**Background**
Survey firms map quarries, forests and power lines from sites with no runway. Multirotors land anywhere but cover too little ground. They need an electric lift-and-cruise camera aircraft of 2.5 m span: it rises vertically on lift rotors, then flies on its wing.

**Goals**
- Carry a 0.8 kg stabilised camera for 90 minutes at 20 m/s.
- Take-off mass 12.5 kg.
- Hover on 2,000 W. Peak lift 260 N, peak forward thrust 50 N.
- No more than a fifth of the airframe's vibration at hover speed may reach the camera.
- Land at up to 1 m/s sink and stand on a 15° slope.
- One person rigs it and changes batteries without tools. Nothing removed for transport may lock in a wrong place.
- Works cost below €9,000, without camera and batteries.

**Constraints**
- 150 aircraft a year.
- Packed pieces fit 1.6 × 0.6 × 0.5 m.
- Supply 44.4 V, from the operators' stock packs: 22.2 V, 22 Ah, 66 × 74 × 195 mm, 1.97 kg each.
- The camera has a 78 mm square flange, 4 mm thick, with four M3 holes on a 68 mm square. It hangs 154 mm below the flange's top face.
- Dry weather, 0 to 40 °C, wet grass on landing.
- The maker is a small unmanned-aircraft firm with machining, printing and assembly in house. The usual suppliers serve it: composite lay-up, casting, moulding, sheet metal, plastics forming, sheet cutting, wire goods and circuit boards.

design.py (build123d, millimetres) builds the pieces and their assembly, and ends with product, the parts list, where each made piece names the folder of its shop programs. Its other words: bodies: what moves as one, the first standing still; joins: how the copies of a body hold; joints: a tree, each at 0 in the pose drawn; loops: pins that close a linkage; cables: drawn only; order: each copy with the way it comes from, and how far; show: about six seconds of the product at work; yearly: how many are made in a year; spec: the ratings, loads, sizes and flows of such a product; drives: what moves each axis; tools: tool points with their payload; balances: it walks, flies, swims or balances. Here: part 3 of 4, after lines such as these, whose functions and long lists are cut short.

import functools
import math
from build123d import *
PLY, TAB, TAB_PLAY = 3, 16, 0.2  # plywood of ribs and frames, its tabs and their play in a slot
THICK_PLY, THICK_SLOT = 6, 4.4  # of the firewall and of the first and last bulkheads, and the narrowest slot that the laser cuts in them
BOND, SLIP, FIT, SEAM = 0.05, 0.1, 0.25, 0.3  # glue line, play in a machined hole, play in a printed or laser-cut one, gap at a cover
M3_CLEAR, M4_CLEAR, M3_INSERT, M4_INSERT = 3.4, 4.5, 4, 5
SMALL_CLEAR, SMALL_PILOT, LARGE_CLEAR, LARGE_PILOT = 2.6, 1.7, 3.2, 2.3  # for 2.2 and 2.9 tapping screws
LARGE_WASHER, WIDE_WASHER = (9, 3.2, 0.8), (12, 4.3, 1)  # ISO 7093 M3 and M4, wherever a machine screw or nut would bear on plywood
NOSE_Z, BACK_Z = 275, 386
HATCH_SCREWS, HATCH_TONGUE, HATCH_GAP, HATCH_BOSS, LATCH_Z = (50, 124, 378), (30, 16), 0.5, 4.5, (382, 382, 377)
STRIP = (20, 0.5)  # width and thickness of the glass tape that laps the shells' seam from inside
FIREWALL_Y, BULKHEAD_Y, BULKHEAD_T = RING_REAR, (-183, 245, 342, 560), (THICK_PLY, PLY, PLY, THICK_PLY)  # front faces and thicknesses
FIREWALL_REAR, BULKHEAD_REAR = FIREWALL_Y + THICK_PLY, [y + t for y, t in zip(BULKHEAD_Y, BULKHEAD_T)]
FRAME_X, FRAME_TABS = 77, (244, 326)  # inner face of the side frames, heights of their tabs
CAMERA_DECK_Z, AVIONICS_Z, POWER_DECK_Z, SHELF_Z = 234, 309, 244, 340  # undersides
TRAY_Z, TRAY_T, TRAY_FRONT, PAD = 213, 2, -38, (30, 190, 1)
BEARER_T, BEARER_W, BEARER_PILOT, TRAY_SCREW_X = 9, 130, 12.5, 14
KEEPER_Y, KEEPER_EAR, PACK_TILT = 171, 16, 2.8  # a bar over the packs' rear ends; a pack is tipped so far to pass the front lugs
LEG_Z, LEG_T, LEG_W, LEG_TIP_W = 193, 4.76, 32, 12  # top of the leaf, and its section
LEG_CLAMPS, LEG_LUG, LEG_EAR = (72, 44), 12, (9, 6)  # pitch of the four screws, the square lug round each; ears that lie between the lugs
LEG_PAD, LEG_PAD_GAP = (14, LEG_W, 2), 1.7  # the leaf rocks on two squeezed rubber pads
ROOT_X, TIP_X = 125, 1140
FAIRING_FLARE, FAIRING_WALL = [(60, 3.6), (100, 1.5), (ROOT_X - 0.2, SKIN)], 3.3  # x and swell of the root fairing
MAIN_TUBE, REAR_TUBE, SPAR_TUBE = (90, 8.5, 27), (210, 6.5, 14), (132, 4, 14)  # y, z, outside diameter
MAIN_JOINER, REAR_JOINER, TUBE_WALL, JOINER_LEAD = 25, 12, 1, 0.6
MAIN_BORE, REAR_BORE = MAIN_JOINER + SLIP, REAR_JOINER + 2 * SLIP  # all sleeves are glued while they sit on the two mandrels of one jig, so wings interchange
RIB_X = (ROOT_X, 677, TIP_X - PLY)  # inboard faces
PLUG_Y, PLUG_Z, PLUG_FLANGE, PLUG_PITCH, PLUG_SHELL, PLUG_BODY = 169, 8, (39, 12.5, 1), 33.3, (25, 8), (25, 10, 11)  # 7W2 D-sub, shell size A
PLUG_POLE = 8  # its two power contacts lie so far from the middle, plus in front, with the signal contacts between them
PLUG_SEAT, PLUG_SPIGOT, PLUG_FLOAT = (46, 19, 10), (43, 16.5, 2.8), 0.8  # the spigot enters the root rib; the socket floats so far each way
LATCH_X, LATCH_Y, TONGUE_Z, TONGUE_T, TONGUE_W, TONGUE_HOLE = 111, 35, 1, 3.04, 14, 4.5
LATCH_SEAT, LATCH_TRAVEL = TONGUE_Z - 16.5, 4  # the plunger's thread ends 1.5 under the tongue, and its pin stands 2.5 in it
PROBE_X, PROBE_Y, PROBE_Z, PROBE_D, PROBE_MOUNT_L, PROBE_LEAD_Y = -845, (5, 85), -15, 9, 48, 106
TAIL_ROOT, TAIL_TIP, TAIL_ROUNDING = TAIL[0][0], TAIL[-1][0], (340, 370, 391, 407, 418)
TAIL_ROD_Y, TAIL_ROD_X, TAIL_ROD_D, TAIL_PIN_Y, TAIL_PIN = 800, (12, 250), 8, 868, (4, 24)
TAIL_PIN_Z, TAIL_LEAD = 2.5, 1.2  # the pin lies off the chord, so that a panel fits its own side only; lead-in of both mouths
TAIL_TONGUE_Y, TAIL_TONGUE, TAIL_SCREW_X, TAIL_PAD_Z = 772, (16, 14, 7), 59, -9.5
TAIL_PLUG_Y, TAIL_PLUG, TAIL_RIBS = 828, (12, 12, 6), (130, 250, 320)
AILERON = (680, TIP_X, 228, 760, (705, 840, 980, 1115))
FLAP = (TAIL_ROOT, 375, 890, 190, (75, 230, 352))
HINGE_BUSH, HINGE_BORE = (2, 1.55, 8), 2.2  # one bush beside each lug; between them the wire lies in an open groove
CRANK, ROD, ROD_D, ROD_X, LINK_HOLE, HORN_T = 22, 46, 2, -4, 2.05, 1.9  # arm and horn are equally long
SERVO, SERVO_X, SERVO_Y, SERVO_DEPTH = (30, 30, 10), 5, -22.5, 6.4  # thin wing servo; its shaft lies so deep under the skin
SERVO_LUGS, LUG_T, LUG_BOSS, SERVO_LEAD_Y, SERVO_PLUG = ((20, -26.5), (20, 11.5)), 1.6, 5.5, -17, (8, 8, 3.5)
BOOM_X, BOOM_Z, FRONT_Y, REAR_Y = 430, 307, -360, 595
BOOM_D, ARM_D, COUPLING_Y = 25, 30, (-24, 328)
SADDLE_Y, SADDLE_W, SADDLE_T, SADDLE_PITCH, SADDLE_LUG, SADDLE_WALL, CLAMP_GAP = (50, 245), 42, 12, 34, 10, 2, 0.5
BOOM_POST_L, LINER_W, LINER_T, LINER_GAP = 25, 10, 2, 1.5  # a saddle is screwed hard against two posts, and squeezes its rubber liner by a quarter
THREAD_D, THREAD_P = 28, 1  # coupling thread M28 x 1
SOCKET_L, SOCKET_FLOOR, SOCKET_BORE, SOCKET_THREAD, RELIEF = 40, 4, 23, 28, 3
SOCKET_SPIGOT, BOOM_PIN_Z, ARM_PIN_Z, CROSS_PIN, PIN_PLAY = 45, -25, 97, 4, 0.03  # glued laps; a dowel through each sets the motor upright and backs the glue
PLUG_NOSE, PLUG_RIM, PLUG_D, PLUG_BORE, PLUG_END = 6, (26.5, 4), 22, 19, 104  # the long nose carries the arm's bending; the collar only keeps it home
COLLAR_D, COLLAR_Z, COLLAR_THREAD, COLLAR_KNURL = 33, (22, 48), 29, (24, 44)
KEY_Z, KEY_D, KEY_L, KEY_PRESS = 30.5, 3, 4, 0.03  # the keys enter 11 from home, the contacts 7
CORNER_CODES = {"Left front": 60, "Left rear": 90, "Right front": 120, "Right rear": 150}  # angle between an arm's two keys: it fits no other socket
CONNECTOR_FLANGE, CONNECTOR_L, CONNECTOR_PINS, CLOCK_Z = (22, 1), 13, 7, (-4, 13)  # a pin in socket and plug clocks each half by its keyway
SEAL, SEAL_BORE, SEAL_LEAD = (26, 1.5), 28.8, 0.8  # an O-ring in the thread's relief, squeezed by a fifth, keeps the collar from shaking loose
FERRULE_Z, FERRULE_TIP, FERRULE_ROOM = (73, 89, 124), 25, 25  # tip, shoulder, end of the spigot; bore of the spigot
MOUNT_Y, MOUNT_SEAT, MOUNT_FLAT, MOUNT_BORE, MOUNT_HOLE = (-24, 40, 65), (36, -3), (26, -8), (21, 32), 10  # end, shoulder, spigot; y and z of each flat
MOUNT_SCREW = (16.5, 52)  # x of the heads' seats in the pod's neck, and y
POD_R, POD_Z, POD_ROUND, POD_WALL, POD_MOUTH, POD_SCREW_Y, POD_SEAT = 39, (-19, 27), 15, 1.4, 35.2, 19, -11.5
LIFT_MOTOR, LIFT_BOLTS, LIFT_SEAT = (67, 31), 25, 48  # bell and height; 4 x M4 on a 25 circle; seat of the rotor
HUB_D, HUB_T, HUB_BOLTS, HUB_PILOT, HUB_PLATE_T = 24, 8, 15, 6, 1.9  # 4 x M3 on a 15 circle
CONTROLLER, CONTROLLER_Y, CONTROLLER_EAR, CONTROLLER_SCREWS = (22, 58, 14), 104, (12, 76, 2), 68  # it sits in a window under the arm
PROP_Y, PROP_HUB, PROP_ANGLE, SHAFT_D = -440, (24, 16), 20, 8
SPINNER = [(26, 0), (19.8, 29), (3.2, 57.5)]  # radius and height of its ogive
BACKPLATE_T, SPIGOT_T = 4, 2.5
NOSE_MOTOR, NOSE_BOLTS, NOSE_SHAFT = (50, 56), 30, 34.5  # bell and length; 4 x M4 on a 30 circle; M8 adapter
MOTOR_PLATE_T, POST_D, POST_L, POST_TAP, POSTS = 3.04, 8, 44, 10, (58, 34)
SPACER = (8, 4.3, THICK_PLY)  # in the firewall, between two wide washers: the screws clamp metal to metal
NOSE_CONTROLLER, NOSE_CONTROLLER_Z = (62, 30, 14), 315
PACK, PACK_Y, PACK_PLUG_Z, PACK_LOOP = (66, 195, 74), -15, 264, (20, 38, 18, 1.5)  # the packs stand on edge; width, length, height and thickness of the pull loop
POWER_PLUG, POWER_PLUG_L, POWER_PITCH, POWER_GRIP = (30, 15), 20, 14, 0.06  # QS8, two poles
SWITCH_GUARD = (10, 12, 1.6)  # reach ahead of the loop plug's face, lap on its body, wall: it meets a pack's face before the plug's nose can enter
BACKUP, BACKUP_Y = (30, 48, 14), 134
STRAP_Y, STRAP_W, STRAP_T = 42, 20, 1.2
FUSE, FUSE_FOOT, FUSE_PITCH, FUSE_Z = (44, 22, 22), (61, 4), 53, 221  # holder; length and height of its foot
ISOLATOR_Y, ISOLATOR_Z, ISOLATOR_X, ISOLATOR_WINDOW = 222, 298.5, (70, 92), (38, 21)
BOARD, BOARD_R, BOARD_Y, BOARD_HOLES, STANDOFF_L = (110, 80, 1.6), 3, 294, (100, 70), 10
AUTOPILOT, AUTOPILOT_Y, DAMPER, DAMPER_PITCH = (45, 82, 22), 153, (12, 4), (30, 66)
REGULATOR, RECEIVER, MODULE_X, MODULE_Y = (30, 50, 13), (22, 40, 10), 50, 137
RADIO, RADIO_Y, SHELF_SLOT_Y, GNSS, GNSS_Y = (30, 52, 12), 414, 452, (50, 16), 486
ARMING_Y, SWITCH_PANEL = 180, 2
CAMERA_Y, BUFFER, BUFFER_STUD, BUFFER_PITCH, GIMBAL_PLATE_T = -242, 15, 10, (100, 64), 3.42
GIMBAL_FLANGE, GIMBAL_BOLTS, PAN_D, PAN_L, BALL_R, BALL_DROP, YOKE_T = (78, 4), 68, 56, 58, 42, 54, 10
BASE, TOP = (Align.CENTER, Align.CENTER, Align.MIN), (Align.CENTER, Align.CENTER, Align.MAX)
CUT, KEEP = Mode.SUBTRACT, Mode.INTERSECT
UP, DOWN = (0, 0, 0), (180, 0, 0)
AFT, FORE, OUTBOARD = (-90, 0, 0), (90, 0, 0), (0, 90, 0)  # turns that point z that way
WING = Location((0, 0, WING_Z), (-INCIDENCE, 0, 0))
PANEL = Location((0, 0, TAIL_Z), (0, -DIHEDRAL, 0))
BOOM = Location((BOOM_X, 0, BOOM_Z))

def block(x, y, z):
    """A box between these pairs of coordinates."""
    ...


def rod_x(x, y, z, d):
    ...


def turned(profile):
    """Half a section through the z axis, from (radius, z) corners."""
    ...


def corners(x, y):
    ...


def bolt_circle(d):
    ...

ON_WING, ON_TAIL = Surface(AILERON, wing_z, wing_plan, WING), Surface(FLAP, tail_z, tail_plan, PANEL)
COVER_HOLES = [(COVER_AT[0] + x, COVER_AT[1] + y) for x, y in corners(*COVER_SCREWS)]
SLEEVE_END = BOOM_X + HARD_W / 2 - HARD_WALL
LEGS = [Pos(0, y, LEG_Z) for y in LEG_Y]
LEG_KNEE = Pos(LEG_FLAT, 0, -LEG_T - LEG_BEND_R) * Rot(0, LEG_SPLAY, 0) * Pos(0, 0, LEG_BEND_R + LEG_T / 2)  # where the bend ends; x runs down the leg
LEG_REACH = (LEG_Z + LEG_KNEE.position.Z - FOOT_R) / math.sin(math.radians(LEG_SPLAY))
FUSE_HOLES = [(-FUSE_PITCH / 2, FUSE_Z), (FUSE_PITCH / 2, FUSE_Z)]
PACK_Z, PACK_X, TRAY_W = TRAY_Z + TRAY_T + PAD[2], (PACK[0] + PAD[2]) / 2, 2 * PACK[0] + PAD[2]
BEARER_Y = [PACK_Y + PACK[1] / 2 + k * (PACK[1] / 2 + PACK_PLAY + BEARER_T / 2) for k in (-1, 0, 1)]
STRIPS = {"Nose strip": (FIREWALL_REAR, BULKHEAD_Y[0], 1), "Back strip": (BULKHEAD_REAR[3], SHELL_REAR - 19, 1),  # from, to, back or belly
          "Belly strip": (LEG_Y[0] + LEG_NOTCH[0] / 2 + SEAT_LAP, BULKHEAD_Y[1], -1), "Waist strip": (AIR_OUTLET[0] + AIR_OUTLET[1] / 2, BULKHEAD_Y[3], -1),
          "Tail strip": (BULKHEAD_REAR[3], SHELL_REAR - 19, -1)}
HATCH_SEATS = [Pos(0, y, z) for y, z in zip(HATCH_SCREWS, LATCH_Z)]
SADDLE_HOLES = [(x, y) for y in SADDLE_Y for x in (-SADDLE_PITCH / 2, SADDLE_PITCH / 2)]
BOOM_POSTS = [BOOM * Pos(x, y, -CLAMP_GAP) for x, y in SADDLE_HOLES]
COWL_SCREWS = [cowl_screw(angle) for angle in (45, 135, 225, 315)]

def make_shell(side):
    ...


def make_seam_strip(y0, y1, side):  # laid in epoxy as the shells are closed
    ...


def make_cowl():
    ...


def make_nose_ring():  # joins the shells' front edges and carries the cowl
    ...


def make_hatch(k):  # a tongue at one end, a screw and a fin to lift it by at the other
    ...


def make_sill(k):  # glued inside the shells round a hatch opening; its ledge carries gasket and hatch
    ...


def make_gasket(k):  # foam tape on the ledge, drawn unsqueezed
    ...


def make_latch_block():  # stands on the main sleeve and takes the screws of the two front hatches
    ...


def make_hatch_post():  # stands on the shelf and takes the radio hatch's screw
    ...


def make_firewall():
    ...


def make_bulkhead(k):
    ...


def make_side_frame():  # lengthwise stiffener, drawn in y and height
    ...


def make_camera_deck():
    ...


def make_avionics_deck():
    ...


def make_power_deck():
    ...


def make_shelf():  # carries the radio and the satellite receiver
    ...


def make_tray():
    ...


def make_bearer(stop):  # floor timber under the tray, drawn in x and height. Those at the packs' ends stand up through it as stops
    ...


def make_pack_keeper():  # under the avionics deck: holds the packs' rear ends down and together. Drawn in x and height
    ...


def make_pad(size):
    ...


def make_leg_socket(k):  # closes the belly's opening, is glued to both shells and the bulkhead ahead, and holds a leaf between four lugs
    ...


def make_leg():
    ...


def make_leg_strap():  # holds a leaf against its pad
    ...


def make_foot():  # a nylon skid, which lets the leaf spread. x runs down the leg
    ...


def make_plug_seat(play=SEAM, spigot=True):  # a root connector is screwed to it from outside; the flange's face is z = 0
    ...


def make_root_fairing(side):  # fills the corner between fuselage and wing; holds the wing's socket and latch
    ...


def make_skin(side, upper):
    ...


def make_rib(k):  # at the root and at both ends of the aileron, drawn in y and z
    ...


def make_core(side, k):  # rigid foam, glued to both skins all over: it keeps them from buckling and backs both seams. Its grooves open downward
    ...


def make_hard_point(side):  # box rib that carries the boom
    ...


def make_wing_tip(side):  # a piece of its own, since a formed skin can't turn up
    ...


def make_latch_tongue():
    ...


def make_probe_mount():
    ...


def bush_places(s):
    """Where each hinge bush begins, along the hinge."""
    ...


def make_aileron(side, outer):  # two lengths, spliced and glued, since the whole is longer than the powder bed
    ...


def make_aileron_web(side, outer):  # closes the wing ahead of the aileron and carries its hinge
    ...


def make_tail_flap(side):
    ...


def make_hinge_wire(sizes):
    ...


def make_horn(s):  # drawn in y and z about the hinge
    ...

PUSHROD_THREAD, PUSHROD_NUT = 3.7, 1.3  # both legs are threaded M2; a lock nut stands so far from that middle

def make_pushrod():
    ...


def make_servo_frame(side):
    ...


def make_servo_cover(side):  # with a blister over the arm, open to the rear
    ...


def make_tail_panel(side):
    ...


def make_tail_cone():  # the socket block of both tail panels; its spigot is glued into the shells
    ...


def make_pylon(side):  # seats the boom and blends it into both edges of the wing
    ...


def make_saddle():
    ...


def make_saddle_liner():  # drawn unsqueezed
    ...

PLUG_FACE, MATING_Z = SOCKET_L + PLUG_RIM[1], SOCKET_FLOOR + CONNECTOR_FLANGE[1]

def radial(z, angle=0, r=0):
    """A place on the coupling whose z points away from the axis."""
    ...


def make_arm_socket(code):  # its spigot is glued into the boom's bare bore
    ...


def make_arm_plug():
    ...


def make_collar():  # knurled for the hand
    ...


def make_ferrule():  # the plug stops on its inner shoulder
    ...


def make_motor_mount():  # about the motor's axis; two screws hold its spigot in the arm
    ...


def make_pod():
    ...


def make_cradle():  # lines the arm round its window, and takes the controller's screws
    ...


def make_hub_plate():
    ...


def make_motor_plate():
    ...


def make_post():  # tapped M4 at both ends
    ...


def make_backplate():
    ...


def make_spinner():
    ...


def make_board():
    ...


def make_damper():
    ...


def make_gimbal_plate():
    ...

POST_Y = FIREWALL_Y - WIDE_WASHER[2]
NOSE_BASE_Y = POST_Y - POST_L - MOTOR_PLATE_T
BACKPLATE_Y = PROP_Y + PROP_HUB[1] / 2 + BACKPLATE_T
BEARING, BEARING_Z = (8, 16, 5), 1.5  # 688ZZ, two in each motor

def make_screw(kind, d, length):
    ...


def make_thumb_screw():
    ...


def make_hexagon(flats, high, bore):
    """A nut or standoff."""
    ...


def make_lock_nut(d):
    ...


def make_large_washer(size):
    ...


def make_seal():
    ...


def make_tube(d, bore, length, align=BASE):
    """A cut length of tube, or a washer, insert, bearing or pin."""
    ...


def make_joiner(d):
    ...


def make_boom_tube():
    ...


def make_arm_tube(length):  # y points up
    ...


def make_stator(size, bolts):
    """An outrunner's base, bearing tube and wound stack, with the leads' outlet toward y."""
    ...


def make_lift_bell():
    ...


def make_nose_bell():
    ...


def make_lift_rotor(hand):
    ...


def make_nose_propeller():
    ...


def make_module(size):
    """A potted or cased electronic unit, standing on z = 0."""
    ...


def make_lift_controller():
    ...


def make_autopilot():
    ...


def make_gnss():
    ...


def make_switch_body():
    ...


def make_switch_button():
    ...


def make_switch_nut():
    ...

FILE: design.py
def make_standoff(length):
    with BuildPart() as standoff:
        Cylinder(3.245, length, align=BASE)
        chamfer(standoff.edges().filter_by(GeomType.CIRCLE), 0.44)
        add(make_hexagon(5.5, length, 3), rotation=(0, 0, 30), mode=KEEP)
    return standoff.part


def make_pack():
    with BuildPart() as pack:
        Box(*PACK, align=(Align.CENTER, Align.MIN, Align.MIN))
        fillet(pack.edges().filter_by(Axis.Y), 3)
        with Locations((0, 0, PACK_PLUG_Z - PACK_Z)):
            Box(POWER_PLUG[0] - 3, 20, POWER_PLUG[1] - 3, mode=CUT)
        wide, length, high, thick = PACK_LOOP
        with BuildSketch(Plane.YZ):
            with Locations((4 + length / 2, PACK[2] - thick)):
                RectangleRounded(length, high + thick, 8, align=(Align.CENTER, Align.MIN))
            with Locations((4 + length / 2, PACK[2])):
                RectangleRounded(length - 2 * thick, high - thick, 8 - thick, align=(Align.CENTER, Align.MIN), mode=CUT)
        extrude(amount=wide / 2, both=True)
    return pack.part


def make_fuse_holder():
    with BuildPart() as holder:
        add(make_module(FUSE))
        with BuildSketch():
            RectangleRounded(FUSE_FOOT[0], FUSE[1] - 8, 4)
            with GridLocations(FUSE_PITCH, 0, 2, 1):
                Circle(LARGE_CLEAR / 2, mode=CUT)
        extrude(amount=FUSE_FOOT[1])
    return holder.part


def make_power_plug():
    with BuildPart() as plug:
        Box(*POWER_PLUG, POWER_PLUG_L, align=BASE)
        chamfer(plug.edges().filter_by(Axis.Z).group_by(Axis.X)[0], 2.5)
        Box(POWER_PLUG[0] - 3 + POWER_GRIP, POWER_PLUG[1] - 3 + POWER_GRIP, 9, align=TOP)
    return plug.part


def make_switch_guard():  # glued round the loop plug, whose mating face is z = 0
    reach, lap, wall = SWITCH_GUARD
    wide, high = POWER_PLUG[0] + FIT, POWER_PLUG[1] + FIT
    with BuildPart() as guard:
        with BuildSketch(Plane.XY.offset(-reach)):
            RectangleRounded(wide + 2 * wall, high + 2 * wall, 2)
        extrude(amount=reach + lap)
        Box(wide, high, 3 * lap, mode=CUT)
        Box(POWER_PLUG[0] + 2 * SEAM, POWER_PLUG[1] + 2 * SEAM, 2 * reach, align=TOP, mode=CUT)  # slides over the switch's socket
    return guard.part


def make_power_socket():
    with BuildPart() as socket:
        Box(*POWER_PLUG, ISOLATOR_X[1] - ISOLATOR_X[0], align=TOP)
        Box(POWER_PLUG[0] - 3, POWER_PLUG[1] - 3, 10, align=TOP, mode=CUT)
    return socket.part


def make_strap():
    wide, high = TRAY_W, PACK_Z + PACK[2] - TRAY_Z
    with BuildPart() as strap:
        for out, mode in ((STRAP_T, Mode.ADD), (0, CUT)):
            with BuildSketch(Plane.XZ) as loop:
                with Locations((0, high / 2)):
                    Rectangle(wide + 2 * out, high + 2 * out)
                fillet(loop.vertices().group_by(Axis.Y)[-1], 3 + out)
                fillet(loop.vertices().group_by(Axis.Y)[0], 0.4 + out)
            extrude(amount=STRAP_W / 2, both=True, mode=mode)
    return strap.part


def make_wing_connector(male):
    """7W2 D-sub: two power and five signal contacts. The flange's face is z = 0."""
    with BuildPart() as connector:
        Box(*PLUG_FLANGE, align=TOP)
        Box(*PLUG_BODY, align=TOP)
        with GridLocations(PLUG_PITCH, 0, 2, 1):
            Cylinder(1.55, PLUG_FLANGE[2], align=TOP, mode=CUT)
        with BuildSketch():
            if male:
                RectangleRounded(*PLUG_SHELL, 2)
            RectangleRounded(PLUG_SHELL[0] - 1.4 - 0.1 * (not male), PLUG_SHELL[1] - 1.4 - 0.1 * (not male), 1.3, mode=CUT if male else Mode.ADD)
        extrude(amount=6)
        if not male:  # its nose finds the plug's shell, and the flange floats on two bushes
            chamfer(connector.edges().group_by(Axis.Z)[-1], PLUG_FLOAT)
        row = 1.2 if male else -1.2
        for places, d in (([(-PLUG_POLE, 0), (PLUG_POLE, 0)], 3.6), ([(-2.8, row), (0, row), (2.8, row), (-1.4, -row), (1.4, -row)], 1)):
            with Locations(places):
                Cylinder(d / 2 + 0.03 * (not male), 6 if not male else 5, align=BASE, mode=Mode.ADD if male else CUT)
    return connector.part


def make_arm_connector(male):
    """Two power and two signal poles, which mate one way only; the mating face is z = 0."""
    way, (flange, thick) = 1 if male else -1, CONNECTOR_FLANGE
    keyway = CLOCK_Z[male] - MATING_Z - way * KEY_D
    with BuildPart() as connector:
        Cylinder(flange / 2, thick, align=BASE if male else TOP)
        Cylinder((PLUG_BORE - SLIP) / 2, CONNECTOR_L, align=BASE if male else TOP)
        add(block((SOCKET_BORE / 2 - KEY_L - SEAM, flange), (-(KEY_D + SLIP) / 2, (KEY_D + SLIP) / 2), sorted((keyway, way * CONNECTOR_L))), mode=CUT)
        for places, d in (([(1.5, -4.2), (1.5, 4.2)], 4), ([(-5, -2), (-5, 2)], 1.2)):
            with Locations(places):
                Cylinder(d / 2 + 0.03 * (not male), CONNECTOR_PINS + (not male), align=TOP, mode=Mode.ADD if male else CUT)
                if not male:
                    Cone(d / 2, d / 2 + 0.6, 0.6, align=TOP, mode=CUT)
    return connector.part


def make_tail_connector(male):  # a tongue over the middle pin, longer than the pins, lets it mate one way only
    play = 0 if male else SLIP
    with BuildPart() as connector:
        Box(*TAIL_PLUG, align=(Align.MIN if male else Align.MAX, Align.CENTER, Align.CENTER))
        add([rod_x((-5 if male else -6, 0), y, 0, 0.8 if male else 0.78) for y in (-2.54, 0, 2.54)], mode=Mode.ADD if male else CUT)
        add(block((-6, 0), (-1.5 - play, 1.5 + play), (1.5 - play, TAIL_PLUG[2] / 2 + play)), mode=Mode.ADD if male else CUT)
    return connector.part


def make_servo():
    with BuildPart() as servo:
        with Locations((SERVO_X, SERVO_Y, 0)):
            Box(*SERVO, align=(Align.MIN, Align.MIN, Align.CENTER))
        add(block((SERVO_LUGS[0][0] - 4, SERVO_LUGS[0][0] + 4), (SERVO_LUGS[0][1] - 3.5, SERVO_LUGS[1][1] + 3.5), (-LUG_T / 2, LUG_T / 2)))
        with Locations(SERVO_LUGS):
            Cylinder(1.2, 10, mode=CUT)
        add(rod_x((0, SERVO_X + 8), 0, 0, 6.06), mode=CUT)
        with Locations((SERVO_X, SERVO_LEAD_Y, 0)):  # socket for its lead
            Box(*SERVO_PLUG, mode=CUT)
    return servo.part


def make_servo_plug():
    with BuildPart() as plug:
        Box(SERVO_PLUG[0], SERVO_PLUG[1] + POWER_GRIP, SERVO_PLUG[2] + POWER_GRIP)
    return plug.part


def make_servo_arm():
    with BuildPart() as arm:
        with BuildSketch(Plane.YZ):
            Circle(4)
            Polygon((-3.6, 0), (-2.6, -CRANK), (2.6, -CRANK), (3.6, 0), align=None)
            with Locations((0, -CRANK)):
                Circle(2.8)
                Circle(ROD_D / 2 + 0.04, mode=CUT)
        extrude(amount=1, both=True)
        add([rod_x((0, SERVO_X - 0.1), 0, 0, 8), rod_x((0, SERVO_X + 7.9), 0, 0, 6)])
    return arm.part


def make_plunger_body():
    with BuildPart() as body:
        Cylinder(4, 15, align=TOP)
        add(make_hexagon(10, 5, 1))
        Cylinder(2.03, 40, mode=CUT)
    return body.part


def make_plunger_pin():
    with BuildPart() as pin:
        revolve(turned([(0, -19), (1.65, -19), (1.98, -18.6), (1.98, 5.3), (5.6, 5.3), (6, 11), (8.5, 14.6), (9, 16.4), (8.4, 18.3), (5, 21.4), (0, 22.3)]), Axis.Z)
    return pin.part


def make_probe():
    length = PROBE_Y[1] - PROBE_Y[0]
    with BuildPart() as probe:
        revolve(turned([(0, 0), (PROBE_D / 2, 0), (PROBE_D / 2, length - 30), (2.5, length - 26), (2.5, length - 2), (1.4, length), (0.8, length), (0.8, length - 10), (0, length - 10)]), Axis.Z)
    return probe.part


def make_buffer():
    with BuildPart() as buffer:
        Cylinder(BUFFER / 2, BUFFER, align=BASE)
        with Locations(Location((0, 0, 0)), Location((0, 0, BUFFER), DOWN)):
            Cylinder(2, BUFFER_STUD, align=TOP)
    return buffer.part


def make_gimbal_base():
    with BuildPart() as base:
        with BuildSketch():
            RectangleRounded(GIMBAL_FLANGE[0], GIMBAL_FLANGE[0], 5)
            with GridLocations(GIMBAL_BOLTS, GIMBAL_BOLTS, 2, 2):
                Circle(M3_CLEAR / 2, mode=CUT)
        extrude(amount=-GIMBAL_FLANGE[1])
        Cylinder(PAN_D / 2, PAN_L - 14, align=TOP)
        with Locations((0, 0, 14 - PAN_L)):
            Cylinder(10.03, 15, align=BASE, mode=CUT)
    return base.part


def make_gimbal_yoke():  # about the camera's centre
    inner = BALL_R - 3
    with BuildPart() as yoke:
        with BuildSketch(Plane.YZ):
            Circle(20)
            Polygon((-18, 0), (18, 0), (16, BALL_DROP), (-16, BALL_DROP), align=None)
        extrude(amount=inner + YOKE_T, both=True)
        fillet(yoke.edges().filter_by(Axis.Y).group_by(Axis.Z)[-1], 10)
        add(block((-inner, inner), (-30, 30), (-30, BALL_DROP - 8)), mode=CUT)
        with Locations((0, 0, BALL_DROP - 4)):
            Cylinder(PAN_D / 2, 17.9, align=BASE)
            Cylinder(10, 32.9, align=BASE)
        Cylinder(8.03, 2 * inner + YOKE_T + 0.2, rotation=OUTBOARD, mode=CUT)
    return yoke.part

def make_camera():
    with BuildPart() as ball:
        Sphere(BALL_R, rotation=OUTBOARD)
        Box(2 * BALL_R - 7, 3 * BALL_R, 3 * BALL_R, mode=KEEP)
        Cylinder(8, 2 * BALL_R - 6 + YOKE_T, rotation=OUTBOARD)
        with Locations(Location((0, 10 - BALL_R, 0), FORE)):
            Cylinder(20, 20, align=BASE, mode=CUT)
    return ball.part


# ---- Places. Those on the wings, booms and tail are given for the left side
def across(place, symmetry="YZ"):
    """The same place on the right side, for a piece that is mirrored in, or symmetric about, that plane of its own."""
    plane, flip = Plane(place), lambda v: Vector(-v.X, v.Y, v.Z)
    return Location(Plane(flip(plane.origin), flip(plane.x_dir) * (-1 if symmetry == "YZ" else 1), flip(plane.z_dir) * (-1 if symmetry == "XY" else 1)))


def both(places, symmetry="YZ"):
    return [*places, *(across(place, symmetry) for place in places)]


def copies(places, piece):
    return [place * piece for place in places]


def crosswise(y):
    return Location(Plane.XZ.offset(-y))


def lengthwise(x):
    return Location(Plane.YZ.offset(x))


def on_nose(y, turn=0):
    return Location((0, y, NOSE_Z), FORE) * Rot(0, 0, turn)


def spanwise(x, tube):
    return WING * Location((x, *tube[:2]), OUTBOARD)


HOME, BLADE_TURN = Location(), 90 + PROP_ANGLE
FUSE_PLACE = Location((0, BULKHEAD_REAR[0], FUSE_Z), AFT)
FUSE_BACKS = [Location((x, BULKHEAD_Y[0], z), FORE) for x, z in FUSE_HOLES]
PAD_PLACES = [*both([Pos(PACK_X, PACK_Y + PACK[1] / 2, TRAY_Z + TRAY_T)]),  # under each pack, and between the two
              *(Location((-PAD[2] / 2, PACK_Y + PACK[1] / 2, PACK_Z + PACK[2] * share), OUTBOARD) for share in (0.25, 0.75))]
BOARD_Z, AUTOPILOT_Z = POWER_DECK_Z + PLY + STANDOFF_L, AVIONICS_Z + PLY + DAMPER[1]
GIMBAL = Location((0, CAMERA_Y, CAMERA_DECK_Z + PLY + BUFFER))
CAMERA = GIMBAL * Pos(0, 0, -PAN_L - BALL_DROP)
COUPLINGS = [BOOM * Location(Plane((0, y, 0), (-way, 0, 0), (0, way, 0))) for y, way in zip(COUPLING_Y, (-1, 1))]  # their y points up
MOTORS = [BOOM * Location((0, y, 0), (0, 0, turn)) for y, turn in ((FRONT_Y, 0), (REAR_Y, 180))]
STATORS = [motor * Pos(0, 0, MOUNT_SEAT[1]) for motor in MOTORS]
CONTROLLERS = both([motor * Pos(0, CONTROLLER_Y, 0) for motor in MOTORS])
HUBS = both([stator * Location((0, 0, LIFT_SEAT), (0, 0, 90)) for stator in STATORS])
ARM_L = [abs(y - start) - FERRULE_Z[1] - MOUNT_Y[1] for y, start in zip((FRONT_Y, REAR_Y), COUPLING_Y)]
SURFACES = (ON_WING, ON_TAIL)
SERVOS = [s.carrier * s.servo for s in SURFACES]
PLUNGER = WING * Location((LATCH_X, LATCH_Y, LATCH_SEAT), DOWN)
WING_PLUG = WING * Location(Plane((ROOT_X + PLY, PLUG_Y, PLUG_Z), (0, 1, 0), (-1, 0, 0)))
WING_SOCKET = WING * Location(Plane((FAIRING_FLARE[-1][0] - FAIRING_WALL, PLUG_Y, PLUG_Z), (0, 1, 0), (1, 0, 0)))
ISOLATOR = Location(Plane((ISOLATOR_X[1], ISOLATOR_Y, ISOLATOR_Z), (0, 1, 0), (1, 0, 0)))
ARMING = Pos(0, ARMING_Y, BACK_Z + 0.5)
AILERON_PLACE, FLAP_PLACE = WING * ON_WING.hinge, PANEL * ON_TAIL.hinge
FEET = [foot for leg in LEGS for foot in both([leg * LEG_KNEE * Pos(LEG_REACH, 0, 0)], "XZ")]
LEG_CLAMP_PLACES = [leg * Pos(x, 0, 0) for leg in LEGS for x in (-LEG_CLAMPS[0] / 2, LEG_CLAMPS[0] / 2)]
HANGERS = both([post * Pos(0, 0, BOOM_POST_L) for post in BOOM_POSTS])
JOINER_L, SPAR_L = 2 * SLEEVE_END - 0.6, TIP_X + PLY - ROOT_X


def grid(origin, pitch, z, turn=UP):
    return [origin * Location((x, y, z), turn) for x, y in corners(*pitch)]


def circle(origin, d, z, turn=UP):
    return [origin * Location((x, y, z), turn) for x, y in bolt_circle(d)]


def over(places, high):
    return [place * Pos(0, 0, high) for place in places]


LEG_INSERTS = [place for leg in LEGS for place in grid(leg, LEG_CLAMPS, -LEG_T, DOWN)]
DECK_WASHERS = grid(Pos(0, BOARD_Y), BOARD_HOLES, POWER_DECK_Z, DOWN)
FIREWALL_WASHERS = grid(on_nose(FIREWALL_Y), POSTS, 0) + grid(on_nose(FIREWALL_REAR), POSTS, 0, DOWN)
BUFFER_WASHERS = grid(GIMBAL, BUFFER_PITCH, -BUFFER - PLY, DOWN)
SCREWS = {  # standard, thread, length, places. Metric ones go in with medium thread locker
    "Leg screw": ("ISO7380", 4, 12, over(LEG_INSERTS, LEG_T)),
    "Fuse screw": ("ISO7380", 3, 16, [FUSE_PLACE * Pos(x, 0, FUSE_FOOT[1]) for x in (-FUSE_PITCH / 2, FUSE_PITCH / 2)]),
    "Tray screw": ("TAPPING", 2.9, 13, [Pos(x, y, TRAY_Z + TRAY_T) for y in BEARER_Y[::2] for x in (-TRAY_SCREW_X, TRAY_SCREW_X)]),
    "Hatch screw": ("ISO7380", 3, 10, [HATCH_SEATS[2] * Pos(0, 0, HATCH_BOSS)]),
    "Cowl screw": ("TAPPING", 2.2, 6.5, COWL_SCREWS),
    "Deck screw": ("ISO7380", 3, 8, over(DECK_WASHERS, LARGE_WASHER[2])),
    "Board screw": ("ISO7380", 3, 6, grid(Pos(0, BOARD_Y), BOARD_HOLES, BOARD_Z + BOARD[2])),
    "Gimbal screw": ("ISO7380", 3, 8, grid(GIMBAL, (GIMBAL_BOLTS, GIMBAL_BOLTS), -GIMBAL_FLANGE[1], DOWN)),
    "Firewall screw": ("ISO7380", 4, 16, over(FIREWALL_WASHERS[4:], WIDE_WASHER[2])),
    "Post screw": ("ISO7380", 4, 10, grid(on_nose(NOSE_BASE_Y), POSTS, 0)),
    "Nose motor screw": ("ISO7380", 4, 8, circle(on_nose(NOSE_BASE_Y), NOSE_BOLTS, -MOTOR_PLATE_T, DOWN)),
    "Spinner screw": ("ISO7380", 3, 30, [on_nose(BACKPLATE_Y - BACKPLATE_T + SPIGOT_T - SPINNER[2][1])]),
    "Connector screw": ("TAPPING", 2.9, 9.5, [p for seat in (WING_SOCKET, WING_PLUG) for p in both([seat * Pos(x, 0, 0) for x in (-PLUG_PITCH / 2, PLUG_PITCH / 2)])]),
    "Hanger screw": ("ISO7380", 3, 8, over(HANGERS, LARGE_WASHER[2])),
    "Controller screw": ("TAPPING", 2.9, 9.5, [c * Location((0, s * CONTROLLER_SCREWS / 2, -CONTROLLER[2]), DOWN) for c in CONTROLLERS for s in (-1, 1)]),
    "Saddle screw": ("ISO4762", 3, 16, both([BOOM * Location((x, y, -SADDLE_LUG), DOWN) for x, y in SADDLE_HOLES])),
    "Lift motor screw": ("ISO7380", 4, 10, both([p for motor in MOTORS for p in circle(motor, LIFT_BOLTS, MOUNT_FLAT[1], DOWN)])),
    "Mount screw": ("ISO7380", 3, 6, both([motor * Location((s * MOUNT_SCREW[0], MOUNT_SCREW[1], 0), (0, s * 90, 0)) for motor in MOTORS for s in (-1, 1)])),
    "Pod screw": ("ISO7380", 3, 8, both([motor * Location((0, y, POD_SEAT), DOWN) for motor in MOTORS for y in (-POD_SCREW_Y, POD_SCREW_Y)])),
    "Rotor screw": ("ISO7380", 3, 16, [p for hub in HUBS for p in circle(hub, HUB_BOLTS, HUB_T + HUB_PLATE_T)]),
    "Servo screw": ("TAPPING", 2.2, 6.5, both([servo * Location((x, y, -LUG_T / 2), DOWN) for servo in SERVOS for x, y in SERVO_LUGS])),
    "Cover screw": ("TAPPING", 2.2, 6.5, both([servo * Location((x, y, -SERVO_DEPTH), DOWN) for servo in SERVOS for x, y in COVER_HOLES])),
}
THUMB_SCREWS = [seat * Pos(0, 0, HATCH_BOSS) for seat in HATCH_SEATS[:2]] + both([PANEL * Location((TAIL_SCREW_X, TAIL_TONGUE_Y, TAIL_PAD_Z), DOWN)])
INSERTS = HATCH_SEATS[:2] + both([PANEL * Location((TAIL_SCREW_X, TAIL_TONGUE_Y, -TAIL_TONGUE[2] / 2), DOWN)]) + HATCH_SEATS[2:]
ARM_KEYS = [c * radial(KEY_Z, angle, PLUG_BORE / 2 - 0.2) for c, code in zip(both(COUPLINGS), CORNER_CODES.values()) for angle in (0, code)]
CLOCK_PINS = [c * radial(z, 0, SOCKET_BORE / 2 - KEY_L - sunk) for z, sunk in zip(CLOCK_Z, (0.2, 0.1)) for c in both(COUPLINGS)]  # in the four sockets, then in the four plugs
BUSHES = both([s.carrier * s.hinge * Location((x, 0, 0), OUTBOARD) for s in SURFACES for x in bush_places(s)])


def screws(name):
    return copies(SCREWS[name][3], make_screw(*SCREWS[name][:3]))


def bearings(stator, size):
    return [stator * Pos(0, 0, z) for z in (BEARING_Z, size[1] - 4 - BEARING[2])]


if __name__ == "__main__":
    assembly = Compound(children=[
        HOME * make_shell(1),  # Left shell-1
        HOME * make_shell(-1),  # Right shell-1
        HOME * make_cowl(),  # Cowl-1
        HOME * make_nose_ring(),  # Nose ring-1
        HOME * make_tail_cone(),  # Tail cone-1
        HOME * make_hatch(0),  # Front hatch-1
        HOME * make_hatch(1),  # Rear hatch-1
        HOME * make_hatch(2),  # Radio hatch-1
        HOME * make_sill(0),  # Front sill-1
        HOME * make_sill(1),  # Rear sill-1
        HOME * make_sill(2),  # Radio sill-1
        HOME * make_gasket(0),  # Front gasket-1
        HOME * make_gasket(1),  # Rear gasket-1
        HOME * make_gasket(2),  # Radio gasket-1
        HOME * make_seam_strip(*STRIPS["Nose strip"]),  # Nose strip-1
        HOME * make_seam_strip(*STRIPS["Back strip"]),  # Back strip-1
        HOME * make_seam_strip(*STRIPS["Belly strip"]),  # Belly strip-1
        HOME * make_seam_strip(*STRIPS["Waist strip"]),  # Waist strip-1
        HOME * make_seam_strip(*STRIPS["Tail strip"]),  # Tail strip-1
        HOME * make_latch_block(),  # Latch block-1
        Pos(0, HATCH_SCREWS[2], SHELF_Z + PLY) * make_hatch_post(),  # Hatch post-1
        *screws("Hatch screw"),  # Hatch screw
        crosswise(FIREWALL_Y + THICK_PLY / 2) * make_firewall(),  # Firewall-1
        crosswise(BULKHEAD_Y[0] + BULKHEAD_T[0] / 2) * make_bulkhead(0),  # Bulkhead A-1
        crosswise(BULKHEAD_Y[1] + BULKHEAD_T[1] / 2) * make_bulkhead(1),  # Bulkhead B-1
        crosswise(BULKHEAD_Y[2] + BULKHEAD_T[2] / 2) * make_bulkhead(2),  # Bulkhead C-1
        crosswise(BULKHEAD_Y[3] + BULKHEAD_T[3] / 2) * make_bulkhead(3),  # Bulkhead D-1
        *copies(both([lengthwise(FRAME_X + PLY / 2)], "XY"), make_side_frame()),  # Side frame
        Pos(0, 0, CAMERA_DECK_Z) * make_camera_deck(),  # Camera deck-1
        Pos(0, 0, AVIONICS_Z) * make_avionics_deck(),  # Avionics deck-1
        Pos(0, 0, POWER_DECK_Z) * make_power_deck(),  # Power deck-1
        Pos(0, 0, SHELF_Z) * make_shelf(),  # Radio shelf-1
        Pos(0, 0, TRAY_Z) * make_tray(),  # Battery tray-1
        crosswise(BEARER_Y[1]) * make_bearer(False),  # Tray bearer-1
        *copies([crosswise(y) for y in BEARER_Y[::2]], make_bearer(True)),  # Pack stop
        crosswise(KEEPER_Y) * make_pack_keeper(),  # Pack keeper-1
        *copies(PAD_PLACES, make_pad(PAD)),  # Battery pad
        *screws("Tray screw"),  # Tray screw
        spanwise(0.5 - ROOT_X, MAIN_TUBE) * make_tube(MAIN_TUBE[2], MAIN_BORE, 2 * ROOT_X - 1),  # Main centre sleeve-1
        spanwise(0.5 - ROOT_X, REAR_TUBE) * make_tube(REAR_TUBE[2], REAR_BORE, 2 * ROOT_X - 1),  # Rear centre sleeve-1
        spanwise(-JOINER_L / 2, MAIN_TUBE) * make_joiner(MAIN_JOINER),  # Main joiner-1
        spanwise(-JOINER_L / 2, REAR_TUBE) * make_joiner(REAR_JOINER),  # Rear joiner-1
        WING * make_root_fairing(1),  # Left root fairing-1
        WING * make_root_fairing(-1),  # Right root fairing-1
        *copies(both([WING_SOCKET]), make_wing_connector(False)),  # Wing socket
        *copies(both([PLUNGER * Pos(0, 0, -8)]), make_hexagon(13, 4, 8)),  # Latch nut
        *copies(both([PLUNGER]), make_plunger_body()),  # Latch body
        *copies(both([PLUNGER]), make_plunger_pin()),  # Latch pin
        HOME * make_leg_socket(0),  # Front leg socket-1
        HOME * make_leg_socket(1),  # Rear leg socket-1
        *copies(LEG_INSERTS, make_tube(M4_INSERT, 4, 8, TOP)),  # Leg insert
        *copies(LEGS, make_leg()),  # Leg
        *copies(LEG_CLAMP_PLACES, make_pad(LEG_PAD)),  # Leg pad
        *copies(over(LEG_CLAMP_PLACES, -2 * LEG_T), make_leg_strap()),  # Leg strap
        *screws("Leg screw"),  # Leg screw
        *copies(FEET, make_foot()),  # Foot
        *copies(HANGERS + DECK_WASHERS + FUSE_BACKS, make_large_washer(LARGE_WASHER)),  # Large washer
        *copies(FIREWALL_WASHERS + BUFFER_WASHERS, make_large_washer(WIDE_WASHER)),  # Wide washer

        *copies(grid(on_nose(FIREWALL_REAR), POSTS, 0), make_tube(*SPACER)),  # Firewall spacer
        *copies(grid(on_nose(POST_Y), POSTS, 0), make_post()),  # Motor post
        on_nose(POST_Y - POST_L) * make_motor_plate(),  # Motor plate-1
        *screws("Firewall screw"),  # Firewall screw
        *screws("Post screw"),  # Post screw
        on_nose(NOSE_BASE_Y, -90) * make_stator(NOSE_MOTOR, NOSE_BOLTS),  # Nose motor stator-1
        on_nose(NOSE_BASE_Y, BLADE_TURN) * make_nose_bell(),  # Nose motor bell-1
        *copies(bearings(on_nose(NOSE_BASE_Y), NOSE_MOTOR), make_tube(BEARING[1], BEARING[0], BEARING[2])),  # Nose motor bearing
        *screws("Nose motor screw"),  # Nose motor screw
        *screws("Cowl screw"),  # Cowl screw
        on_nose(BACKPLATE_Y) * make_backplate(),  # Backplate-1
        on_nose(BACKPLATE_Y - BACKPLATE_T, BLADE_TURN) * make_nose_propeller(),  # Nose propeller-1
        on_nose(PROP_Y - PROP_HUB[1] / 2) * make_tube(16, 8.4, 1.6),  # Propeller washer-1
        on_nose(PROP_Y - PROP_HUB[1] / 2 - 1.6) * make_lock_nut(SHAFT_D),  # Propeller nut-1
        on_nose(BACKPLATE_Y - BACKPLATE_T + SPIGOT_T, BLADE_TURN) * make_spinner(),  # Spinner-1
        *screws("Spinner screw"),  # Spinner screw
        Location((0, FIREWALL_REAR, NOSE_CONTROLLER_Z), AFT) * make_module(NOSE_CONTROLLER),  # Nose controller-1

        *copies(both([Pos(PACK_X, PACK_Y, PACK_Z)]), make_pack()),  # Battery pack
        *copies(both([Location((PACK_X, PACK_Y, PACK_PLUG_Z), FORE)]), make_power_plug()),  # Pack plug
        FUSE_PLACE * make_fuse_holder(),  # Main fuse-1
        *screws("Fuse screw"),  # Fuse screw
        *copies(over(FUSE_BACKS, LARGE_WASHER[2]), make_lock_nut(3)),  # Fuse nut
        Pos(0, STRAP_Y, TRAY_Z) * make_strap(),  # Battery strap-1
        Location((FRAME_X, BACKUP_Y, AVIONICS_Z + PLY + BACKUP[0] / 2), (0, -90, 0)) * make_module(BACKUP),  # Backup pack-1
        ISOLATOR * make_power_socket(),  # Isolator socket-1
        ISOLATOR * make_power_plug(),  # Isolator plug-1
        ISOLATOR * make_switch_guard(),  # Switch guard-1
        *copies(grid(Pos(0, BOARD_Y), BOARD_HOLES, POWER_DECK_Z + PLY), make_standoff(STANDOFF_L)),  # Board standoff
        Pos(0, BOARD_Y, BOARD_Z) * make_board(),  # Power board-1
        *screws("Deck screw"),  # Deck screw
        *screws("Board screw"),  # Board screw
        *copies(grid(Pos(0, AUTOPILOT_Y), DAMPER_PITCH, AVIONICS_Z + PLY), make_damper()),  # Autopilot damper
        Pos(0, AUTOPILOT_Y, AUTOPILOT_Z) * make_autopilot(),  # Autopilot-1
        Pos(-MODULE_X, MODULE_Y, AVIONICS_Z + PLY) * make_module(REGULATOR),  # Servo regulator-1
        Pos(MODULE_X, MODULE_Y, AVIONICS_Z + PLY) * make_module(RECEIVER),  # Control receiver-1
        Pos(0, RADIO_Y, SHELF_Z + PLY) * make_module(RADIO),  # Telemetry radio-1
        Pos(0, GNSS_Y, SHELF_Z + PLY) * make_gnss(),  # Satellite receiver-1
        ARMING * make_switch_body(),  # Arming switch-1
        ARMING * make_switch_button(),  # Arming button-1
        ARMING * make_switch_nut(),  # Arming switch nut-1
        *copies(grid(GIMBAL, BUFFER_PITCH, -BUFFER), make_buffer()),  # Camera isolator
        GIMBAL * make_gimbal_plate(),  # Gimbal plate-1
        *copies(over(BUFFER_WASHERS, WIDE_WASHER[2]) + grid(GIMBAL, BUFFER_PITCH, GIMBAL_PLATE_T), make_lock_nut(4)),  # Buffer nut
        GIMBAL * make_gimbal_base(),  # Gimbal base-1
        CAMERA * make_gimbal_yoke(),  # Gimbal yoke-1
        CAMERA * make_camera(),  # Camera-1
        CAMERA * Location((0, 10 - BALL_R, 0), FORE) * make_tube(40, 0, 3),  # Camera window-1
        *screws("Gimbal screw"),  # Gimbal screw

        WING * make_skin(1, True),  # Left upper skin-1
        WING * make_skin(1, False),  # Left lower skin-1
        WING * make_skin(-1, True),  # Right upper skin-1
        WING * make_skin(-1, False),  # Right lower skin-1
        WING * make_wing_tip(1),  # Left wing tip-1
        WING * make_wing_tip(-1),  # Right wing tip-1
        *copies(both([WING * lengthwise(RIB_X[0] + PLY / 2)], "XY"), make_rib(0)),  # Root rib
        *copies(both([WING * lengthwise(RIB_X[1] + PLY / 2)], "XY"), make_rib(1)),  # Rib C
        *copies(both([WING * lengthwise(RIB_X[2] + PLY / 2)], "XY"), make_rib(2)),  # Tip rib
        WING * make_core(1, 0),  # Left root core-1
        WING * make_core(1, 1),  # Left middle core-1
        WING * make_core(1, 2),  # Left outer core-1
        WING * make_core(-1, 0),  # Right root core-1
        WING * make_core(-1, 1),  # Right middle core-1
        WING * make_core(-1, 2),  # Right outer core-1
        *copies(both([spanwise(ROOT_X, SPAR_TUBE)]), make_tube(SPAR_TUBE[2], SPAR_TUBE[2] - 2 * TUBE_WALL, SPAR_L)),  # Spar tube
        *copies(both([spanwise(ROOT_X, MAIN_TUBE)]), make_tube(MAIN_TUBE[2], MAIN_BORE, SLEEVE_END - ROOT_X)),  # Main sleeve
        *copies(both([spanwise(ROOT_X, REAR_TUBE)]), make_tube(REAR_TUBE[2], REAR_BORE, SLEEVE_END - ROOT_X)),  # Rear sleeve
        WING * make_hard_point(1),  # Left hard point-1
        WING * make_hard_point(-1),  # Right hard point-1
        *copies(INSERTS, make_tube(M3_INSERT, 3, 6, TOP)),  # Insert
        *copies(both([WING * Pos(LATCH_X, LATCH_Y, TONGUE_Z + TONGUE_T / 2)], "XZ"), make_latch_tongue()),  # Latch tongue
        *copies(both([WING_PLUG]), make_plug_seat()),  # Plug seat
        *copies(both([WING_PLUG]), make_wing_connector(True)),  # Wing plug
        *screws("Connector screw"),  # Connector screw
        WING * make_probe_mount(),  # Probe mount-1
        WING * Location((PROBE_X, PROBE_Y[1], PROBE_Z), FORE) * make_probe(),  # Airspeed probe-1
        WING * make_aileron_web(1, False),  # Left inner aileron web-1
        WING * make_aileron_web(1, True),  # Left outer aileron web-1
        WING * make_aileron_web(-1, False),  # Right inner aileron web-1
        WING * make_aileron_web(-1, True),  # Right outer aileron web-1
        AILERON_PLACE * make_aileron(1, False),  # Left aileron-1
        AILERON_PLACE * make_aileron(1, True),  # Left outer aileron-1
        across(AILERON_PLACE) * make_aileron(-1, False),  # Right aileron-1
        across(AILERON_PLACE) * make_aileron(-1, True),  # Right outer aileron-1
        *copies(both([AILERON_PLACE * Pos(sum(AILERON[:2]) / 2 - AILERON[3], 0, 0)]), make_hinge_wire(AILERON)),  # Aileron wire
        *copies(BUSHES, make_tube(*HINGE_BUSH)),  # Hinge bush
        WING * make_servo_frame(1),  # Left servo frame-1
        WING * make_servo_frame(-1),  # Right servo frame-1

        PANEL * make_tail_panel(1),  # Left tail panel-1
        across(PANEL) * make_tail_panel(-1),  # Right tail panel-1
        FLAP_PLACE * make_tail_flap(1),  # Left tail flap-1
        across(FLAP_PLACE) * make_tail_flap(-1),  # Right tail flap-1
        *copies(both([FLAP_PLACE * Pos(sum(FLAP[:2]) / 2 - FLAP[3], 0, 0)]), make_hinge_wire(FLAP)),  # Flap wire
        *copies(both([PANEL * Location((TAIL_ROD_X[0], TAIL_ROD_Y, 0), OUTBOARD)]), make_tube(TAIL_ROD_D, TAIL_ROD_D - 2 * TUBE_WALL, TAIL_ROD_X[1] - TAIL_ROD_X[0])),  # Tail rod
        *copies(both([PANEL * Location((TAIL_ROOT - TAIL_PIN[1] / 2, TAIL_PIN_Y, TAIL_PIN_Z), OUTBOARD)]), make_tube(TAIL_PIN[0], 0, TAIL_PIN[1])),  # Tail pin
        *copies(both([PANEL * Pos(TAIL_ROOT, TAIL_PLUG_Y, 0)], "XZ"), make_tail_connector(True)),  # Tail plug
        *copies(both([PANEL * Pos(TAIL_ROOT - 0.2, TAIL_PLUG_Y, 0)], "XZ"), make_tail_connector(False)),  # Tail socket
        *copies(THUMB_SCREWS, make_thumb_screw()),  # Thumb screw

        *copies(both(SERVOS, "XY"), make_servo()),  # Servo
        *copies(both([servo * Pos(SERVO_X, SERVO_LEAD_Y, 0) for servo in SERVOS]), make_servo_plug()),  # Servo plug
        *copies(both([s.carrier * s.arm for s in SURFACES], "XZ"), make_servo_arm()),  # Servo arm
        *copies(both([s.carrier * s.rod for s in SURFACES], "XY"), make_pushrod()),  # Pushrod
        *copies(both([s.carrier * s.rod * Location((PUSHROD_NUT, y, 0), OUTBOARD) for s in SURFACES for y in (0, ROD)]), make_lock_nut(ROD_D)),  # Rod keeper
        *copies(both([AILERON_PLACE * lengthwise(0)], "XY"), make_horn(ON_WING)),  # Horn
        *copies(both([FLAP_PLACE * lengthwise(0)], "XY"), make_horn(ON_TAIL)),  # Tail horn
        *screws("Servo screw"),  # Servo screw
        *copies(SERVOS, make_servo_cover(1)),  # Left servo cover
        *copies(map(across, SERVOS), make_servo_cover(-1)),  # Right servo cover
        *screws("Cover screw"),  # Cover screw

        BOOM * make_pylon(1),  # Left pylon-1
        across(BOOM) * make_pylon(-1),  # Right pylon-1
        *copies(both([BOOM]), make_boom_tube()),  # Boom tube
        *copies(both(BOOM_POSTS), make_standoff(BOOM_POST_L)),  # Boom post
        *screws("Hanger screw"),  # Hanger screw
        *copies(both([BOOM * crosswise(y) for y in SADDLE_Y]), make_saddle()),  # Saddle
        *copies(both([BOOM * crosswise(y) for y in SADDLE_Y]), make_saddle_liner()),  # Saddle liner
        *screws("Saddle screw"),  # Saddle screw
        COUPLINGS[0] * make_arm_socket(CORNER_CODES["Left front"]),  # Left front arm socket-1
        COUPLINGS[1] * make_arm_socket(CORNER_CODES["Left rear"]),  # Left rear arm socket-1
        across(COUPLINGS[0]) * make_arm_socket(CORNER_CODES["Right front"]),  # Right front arm socket-1
        across(COUPLINGS[1]) * make_arm_socket(CORNER_CODES["Right rear"]),  # Right rear arm socket-1
        *copies([c * radial(BOOM_PIN_Z, 0, -BOOM_D / 2) for c in both(COUPLINGS)], make_tube(CROSS_PIN, 0, BOOM_D)),  # Boom pin
        *copies(both(COUPLINGS), make_arm_plug()),  # Arm plug
        *copies([c * radial(ARM_PIN_Z, 0, -ARM_D / 2) for c in both(COUPLINGS)], make_tube(CROSS_PIN, 0, ARM_D)),  # Arm pin
        *copies(ARM_KEYS, make_tube(KEY_D, 0, KEY_L)),  # Arm key
        *copies(CLOCK_PINS, make_tube(KEY_D, 0, KEY_L)),  # Connector key
        *copies(both([c * Pos(0, 0, SOCKET_THREAD - RELIEF / 2) for c in COUPLINGS]), make_seal()),  # Collar seal
        *copies(both(COUPLINGS), make_collar()),  # Arm collar
        *copies(both(COUPLINGS), make_ferrule()),  # Arm ferrule
        *copies(both(over(COUPLINGS, MATING_Z)), make_arm_connector(False)),  # Boom connector
        *copies(both(over(COUPLINGS, MATING_Z)), make_arm_connector(True)),  # Arm connector
        *copies(both([COUPLINGS[0] * Pos(0, 0, FERRULE_Z[1])]), make_arm_tube(ARM_L[0])),  # Front arm
        *copies(both([COUPLINGS[1] * Pos(0, 0, FERRULE_Z[1])]), make_arm_tube(ARM_L[1])),  # Rear arm
        *copies(CONTROLLERS, make_cradle()),  # Controller cradle
        *copies(CONTROLLERS, make_lift_controller()),  # Lift controller
        *screws("Controller screw"),  # Controller screw
        *copies(both(MOTORS), make_motor_mount()),  # Motor mount
        *copies(both(MOTORS), make_pod()),  # Motor pod
        *screws("Mount screw"),  # Mount screw
        *screws("Pod screw"),  # Pod screw
        *copies(both(STATORS), make_stator(LIFT_MOTOR, LIFT_BOLTS)),  # Lift motor stator
        *copies(both(STATORS), make_lift_bell()),  # Lift motor bell
        *copies(both([p for stator in STATORS for p in bearings(stator, LIFT_MOTOR)]), make_tube(BEARING[1], BEARING[0], BEARING[2])),  # Lift motor bearing
        *screws("Lift motor screw"),  # Lift motor screw
        *copies(HUBS[::3], make_lift_rotor(-1)),  # Clockwise rotor
        *copies(HUBS[1:3], make_lift_rotor(1)),  # Anticlockwise rotor
        *copies([hub * Pos(0, 0, HUB_T) for hub in HUBS], make_hub_plate()),  # Hub plate
        *screws("Rotor screw"),  # Rotor screw
    ])


# ---- The product's pieces
GREY, CARBON, BLACK = "#bfccdc paint", "#2b2d33 plastic", "black plastic"
ALUMINIUM, LEAF_ALLOY, DARK_ANODISED = "aluminium 6061-T6", "aluminium 7075-T6", "black anodised"
SIDES = ((1, "Left"), (-1, "Right"))
RIBS, CORES, HATCH_NAMES = ("Root rib", "Rib C", "Tip rib"), ("root core", "middle core", "outer core"), ("Front", "Rear", "Radio")
ARM_SOCKETS = [f"{corner} arm socket" for corner in CORNER_CODES]
BULKHEADS = ("Bulkhead A", "Bulkhead B", "Bulkhead C", "Bulkhead D")
LIFT_UNIT = "brushless outrunner motor 6012, 170 KV, 44 V 1500 W, two 688ZZ bearings"

NOSE_UNIT = "brushless outrunner motor 4130, 200 KV, 44 V 1400 W, two 688ZZ bearings, M8 adapter"
SERVO_UNIT = "thin wing servo 30 x 10 x 35, 6 V, 1 N m, metal gears 250:1, ball bearing, magnetic sensor"
GIMBAL_UNIT = "two-axis survey camera gimbal, 18 to 52 V 12 W, brushless motors with magnetic encoders"
SWITCH_UNIT = "panel push button 12 mm, momentary, flush, 2 A"
PLUNGER_UNIT = "index plunger M8x1, pin 4, travel 4, no rest position"


def sided(*names):
    return [f"{word} {name}" for name in names for _, word in SIDES]


def made(names, material, finish, **more):
    return {name: {"folder": name.lower().replace(" ", "_"), "material": material, "finish": finish, **more} for name in names}


def bought(what, material, finish, grams, **more):
    return {"bought": what, "material": material, "finish": finish, "grams": grams, **more}


def carbon_tube(d, bore, length, finish=CARBON, work="cut"):
    return bought(f"carbon fibre tube {d} x {bore:g}, {length:.0f} long, {work} by its supplier", "carbon fibre", finish, round(1.55e-3 * math.pi / 4 * (d * d - bore * bore) * length, 1))


def thread(d, pitch, z0, z1, at=(0, 0), male=False):
    return {"male": male, "d": d, "pitch": pitch, "from": [*at, z0], "to": [*at, z1]}


pieces = {
    **made(sided("shell", "upper skin", "lower skin"), "ABS", GREY),
    **made(["Cowl", "Tail cone", "Front hatch", "Rear hatch", "Radio hatch", "Motor pod", "Probe mount",
            *sided("root fairing", "wing tip", "aileron", "outer aileron", "inner aileron web", "outer aileron web", "tail panel", "tail flap", "servo cover", "pylon")], "PA12", GREY),
    **made(["Nose ring", "Latch block", "Hatch post", "Front sill", "Rear sill", "Radio sill", "Plug seat", "Controller cradle", *sided("hard point", "servo frame")], "PA12", "white plastic"),
    **made(["Front leg socket", "Rear leg socket"], "PA12", GREY),
    **made(["Foot"], "PA12", "white plastic"),
    **made(["Switch guard"], "PA12", "red plastic"),
    **made(["Leg"], LEAF_ALLOY, DARK_ANODISED),
    **made(["Firewall", *BULKHEADS, "Side frame", "Camera deck", "Avionics deck", "Power deck", "Radio shelf", "Tray bearer", "Pack stop", "Pack keeper", *RIBS], "plywood", "plywood"),
    **made(["Battery tray"], "PC", "clear"),
    **made(["Battery pad", "Leg pad"], "rubber", "black rubber"),
    **made(["Autopilot damper"], "foam", "black foam"),
    **made(["Arm plug", "Motor post", "Motor plate", "Backplate", "Spinner", "Latch tongue", "Horn", "Tail horn", "Gimbal plate"], ALUMINIUM, "aluminium"),
    **made(["Saddle", "Leg strap", "Arm ferrule", "Motor mount", "Hub plate"], ALUMINIUM, DARK_ANODISED),
    **made(ARM_SOCKETS, ALUMINIUM, "aluminium", threads=[thread(THREAD_D, THREAD_P, SOCKET_THREAD, SOCKET_L, male=True)]),
    **made(["Arm collar"], ALUMINIUM, DARK_ANODISED, threads=[thread(THREAD_D, THREAD_P, COLLAR_THREAD, PLUG_FACE - RELIEF)]),
    **made(["Pushrod", "Aileron wire", "Flap wire"], "stainless steel 304", "stainless steel"),
    **made(["Power board"], "FR4", "green"),
    **{name: {"bought": f"{kind} {'' if kind == 'TAPPING' else 'M'}{d}x{length}", "finish": "stainless steel"} for name, (kind, d, length, _) in SCREWS.items()},
    "Insert": {"bought": "INSERT M3x6"},
    "Leg insert": {"bought": "INSERT M4x8"},
    "Latch nut": {"bought": "ISO4035 M8x1"},
    "Propeller nut": {"bought": "ISO7040 M8"},
    "Buffer nut": {"bought": "ISO10511 M4"},
    "Fuse nut": {"bought": "ISO10511 M3"},
    "Collar seal": {"bought": "ORING {}x{}".format(*SEAL)},
    "Large washer": bought("large or penny washer ISO7093 M3, 9 x 0.8, zinc steel", "mild steel", "zinc steel", 0.35),
    "Wide washer": bought("large or penny washer ISO7093 M4, 12 x 1, zinc steel", "mild steel", "zinc steel", 0.77),
    "Firewall spacer": bought("round spacer for M4, 8 x 4.3 x 6, aluminium", "aluminium", "aluminium", 0.58),
    "Propeller washer": {"bought": "ISO7089 M8"},
    "Arm key": {"bought": f"ISO2338 {KEY_D}x{KEY_L}"},
    "Connector key": {"bought": f"ISO2338 {KEY_D}x{KEY_L}"},
    "Boom pin": {"bought": f"ISO2338 {CROSS_PIN}x{BOOM_D}"},
    "Arm pin": {"bought": f"ISO2338 {CROSS_PIN}x{ARM_D}"},
    "Tail pin": {"bought": f"ISO2338 {TAIL_PIN[0]}x{TAIL_PIN[1]}"},
    "Arming switch": bought(SWITCH_UNIT, "stainless steel 304", "stainless steel", 5, threads=[thread(12, 0.75, 0, -12, male=True)]),
    "Arming button": bought(SWITCH_UNIT, "stainless steel 304", "stainless steel", 0.8),
    "Arming switch nut": bought(SWITCH_UNIT, "nickel brass", "nickel", 1.1, threads=[thread(12, 0.75, -2, -5)]),
    "Thumb screw": bought("knurled thumb screw M3 x 10, with collar and nylon locking patch, head 12 x 7.5", "stainless steel 303", "stainless steel", 3.7, threads=[thread(3, 0.5, 0, -10, male=True)]),
    "Board standoff": bought("hexagon standoff M3 x 10, female-female, 5.5 across flats, brass", "brass", "brass", 1.76, threads=[thread(3, 0.5, 0, 5), thread(3, 0.5, 10, 5)]),
    "Camera isolator": bought(f"silicone gel mount 15 x 15, two studs M4 x {BUFFER_STUD}, 4 N/mm", "silicone", "grey rubber", 7,  # 22 Hz under the camera; the rotors hover at 76
                              threads=[thread(4, 0.7, 0, -BUFFER_STUD, male=True), thread(4, 0.7, BUFFER, BUFFER + BUFFER_STUD, male=True)]),
    "Latch body": bought(PLUNGER_UNIT, "zinc steel", "zinc steel", 6, threads=[thread(8, 1, -1, -15, male=True)]),
    "Latch pin": bought(PLUNGER_UNIT, "steel pin, blackened, with a pa6 knob", "black", 6),
    "Rod keeper": {"bought": "ISO10511 M2"},
    "Hinge bush": bought("brass tube 2 x 1.55, cut 8 long", "brass", "brass", 0.09),
    "Boom post": bought("hexagon standoff M3 x 25, female-female, 5.5 across flats, aluminium", "aluminium", "aluminium", 1.3,
                        threads=[thread(3, 0.5, 0, 10), thread(3, 0.5, BOOM_POST_L, BOOM_POST_L - 10)]),
    "Saddle liner": bought(f"self-adhesive EPDM rubber tape {LINER_W} x {LINER_T}, 40 Shore A, cut 32 long", "rubber", "black rubber", 0.75),
    **{f"{name} gasket": bought(f"self-adhesive EPDM foam tape 4 x 1.5, cut {length} long", "foam", "black foam", grams)
       for name, length, grams in zip(HATCH_NAMES, (790, 720, 480), (0.6, 0.6, 0.4))},
    **{name: bought(f"glass-fibre seam tape {STRIP[0]} x {STRIP[1]}, cut {y1 - y0:.0f} long", "glass fibre", "white fabric", round(1.7e-3 * math.prod(STRIP) * (y1 - y0), 1))
       for name, (y0, y1, _) in STRIPS.items()},
    **{f"{word} {name}": bought(f"{word.lower()} {name} of XPS foam, 30 kg/m3, hot-wire cut and routed by its supplier", "XPS foam", "white foam", grams)
       for _, word in SIDES for name, grams in zip(CORES, (55, 34, 36))},
    "Main centre sleeve": carbon_tube(MAIN_TUBE[2], MAIN_BORE, 2 * ROOT_X - 1),
    "Rear centre sleeve": carbon_tube(REAR_TUBE[2], REAR_BORE, 2 * ROOT_X - 1),
    "Main sleeve": carbon_tube(MAIN_TUBE[2], MAIN_BORE, SLEEVE_END - ROOT_X),
    "Rear sleeve": carbon_tube(REAR_TUBE[2], REAR_BORE, SLEEVE_END - ROOT_X),
    "Main joiner": carbon_tube(MAIN_JOINER, MAIN_JOINER - 2 * TUBE_WALL, JOINER_L, work="cut and chamfered"),
    "Rear joiner": carbon_tube(REAR_JOINER, REAR_JOINER - 2 * TUBE_WALL, JOINER_L, work="cut and chamfered"),
    "Spar tube": carbon_tube(SPAR_TUBE[2], SPAR_TUBE[2] - 2 * TUBE_WALL, SPAR_L),
    "Boom tube": carbon_tube(BOOM_D, BOOM_D - 2 * TUBE_WALL, COUPLING_Y[1] - COUPLING_Y[0], GREY, "cut, drilled, slotted and painted outside"),
    "Front arm": carbon_tube(ARM_D, ARM_D - 2 * TUBE_WALL, ARM_L[0], GREY, "cut, drilled, slotted and painted outside"),
    "Rear arm": carbon_tube(ARM_D, ARM_D - 2 * TUBE_WALL, ARM_L[1], GREY, "cut, drilled, slotted and painted outside"),
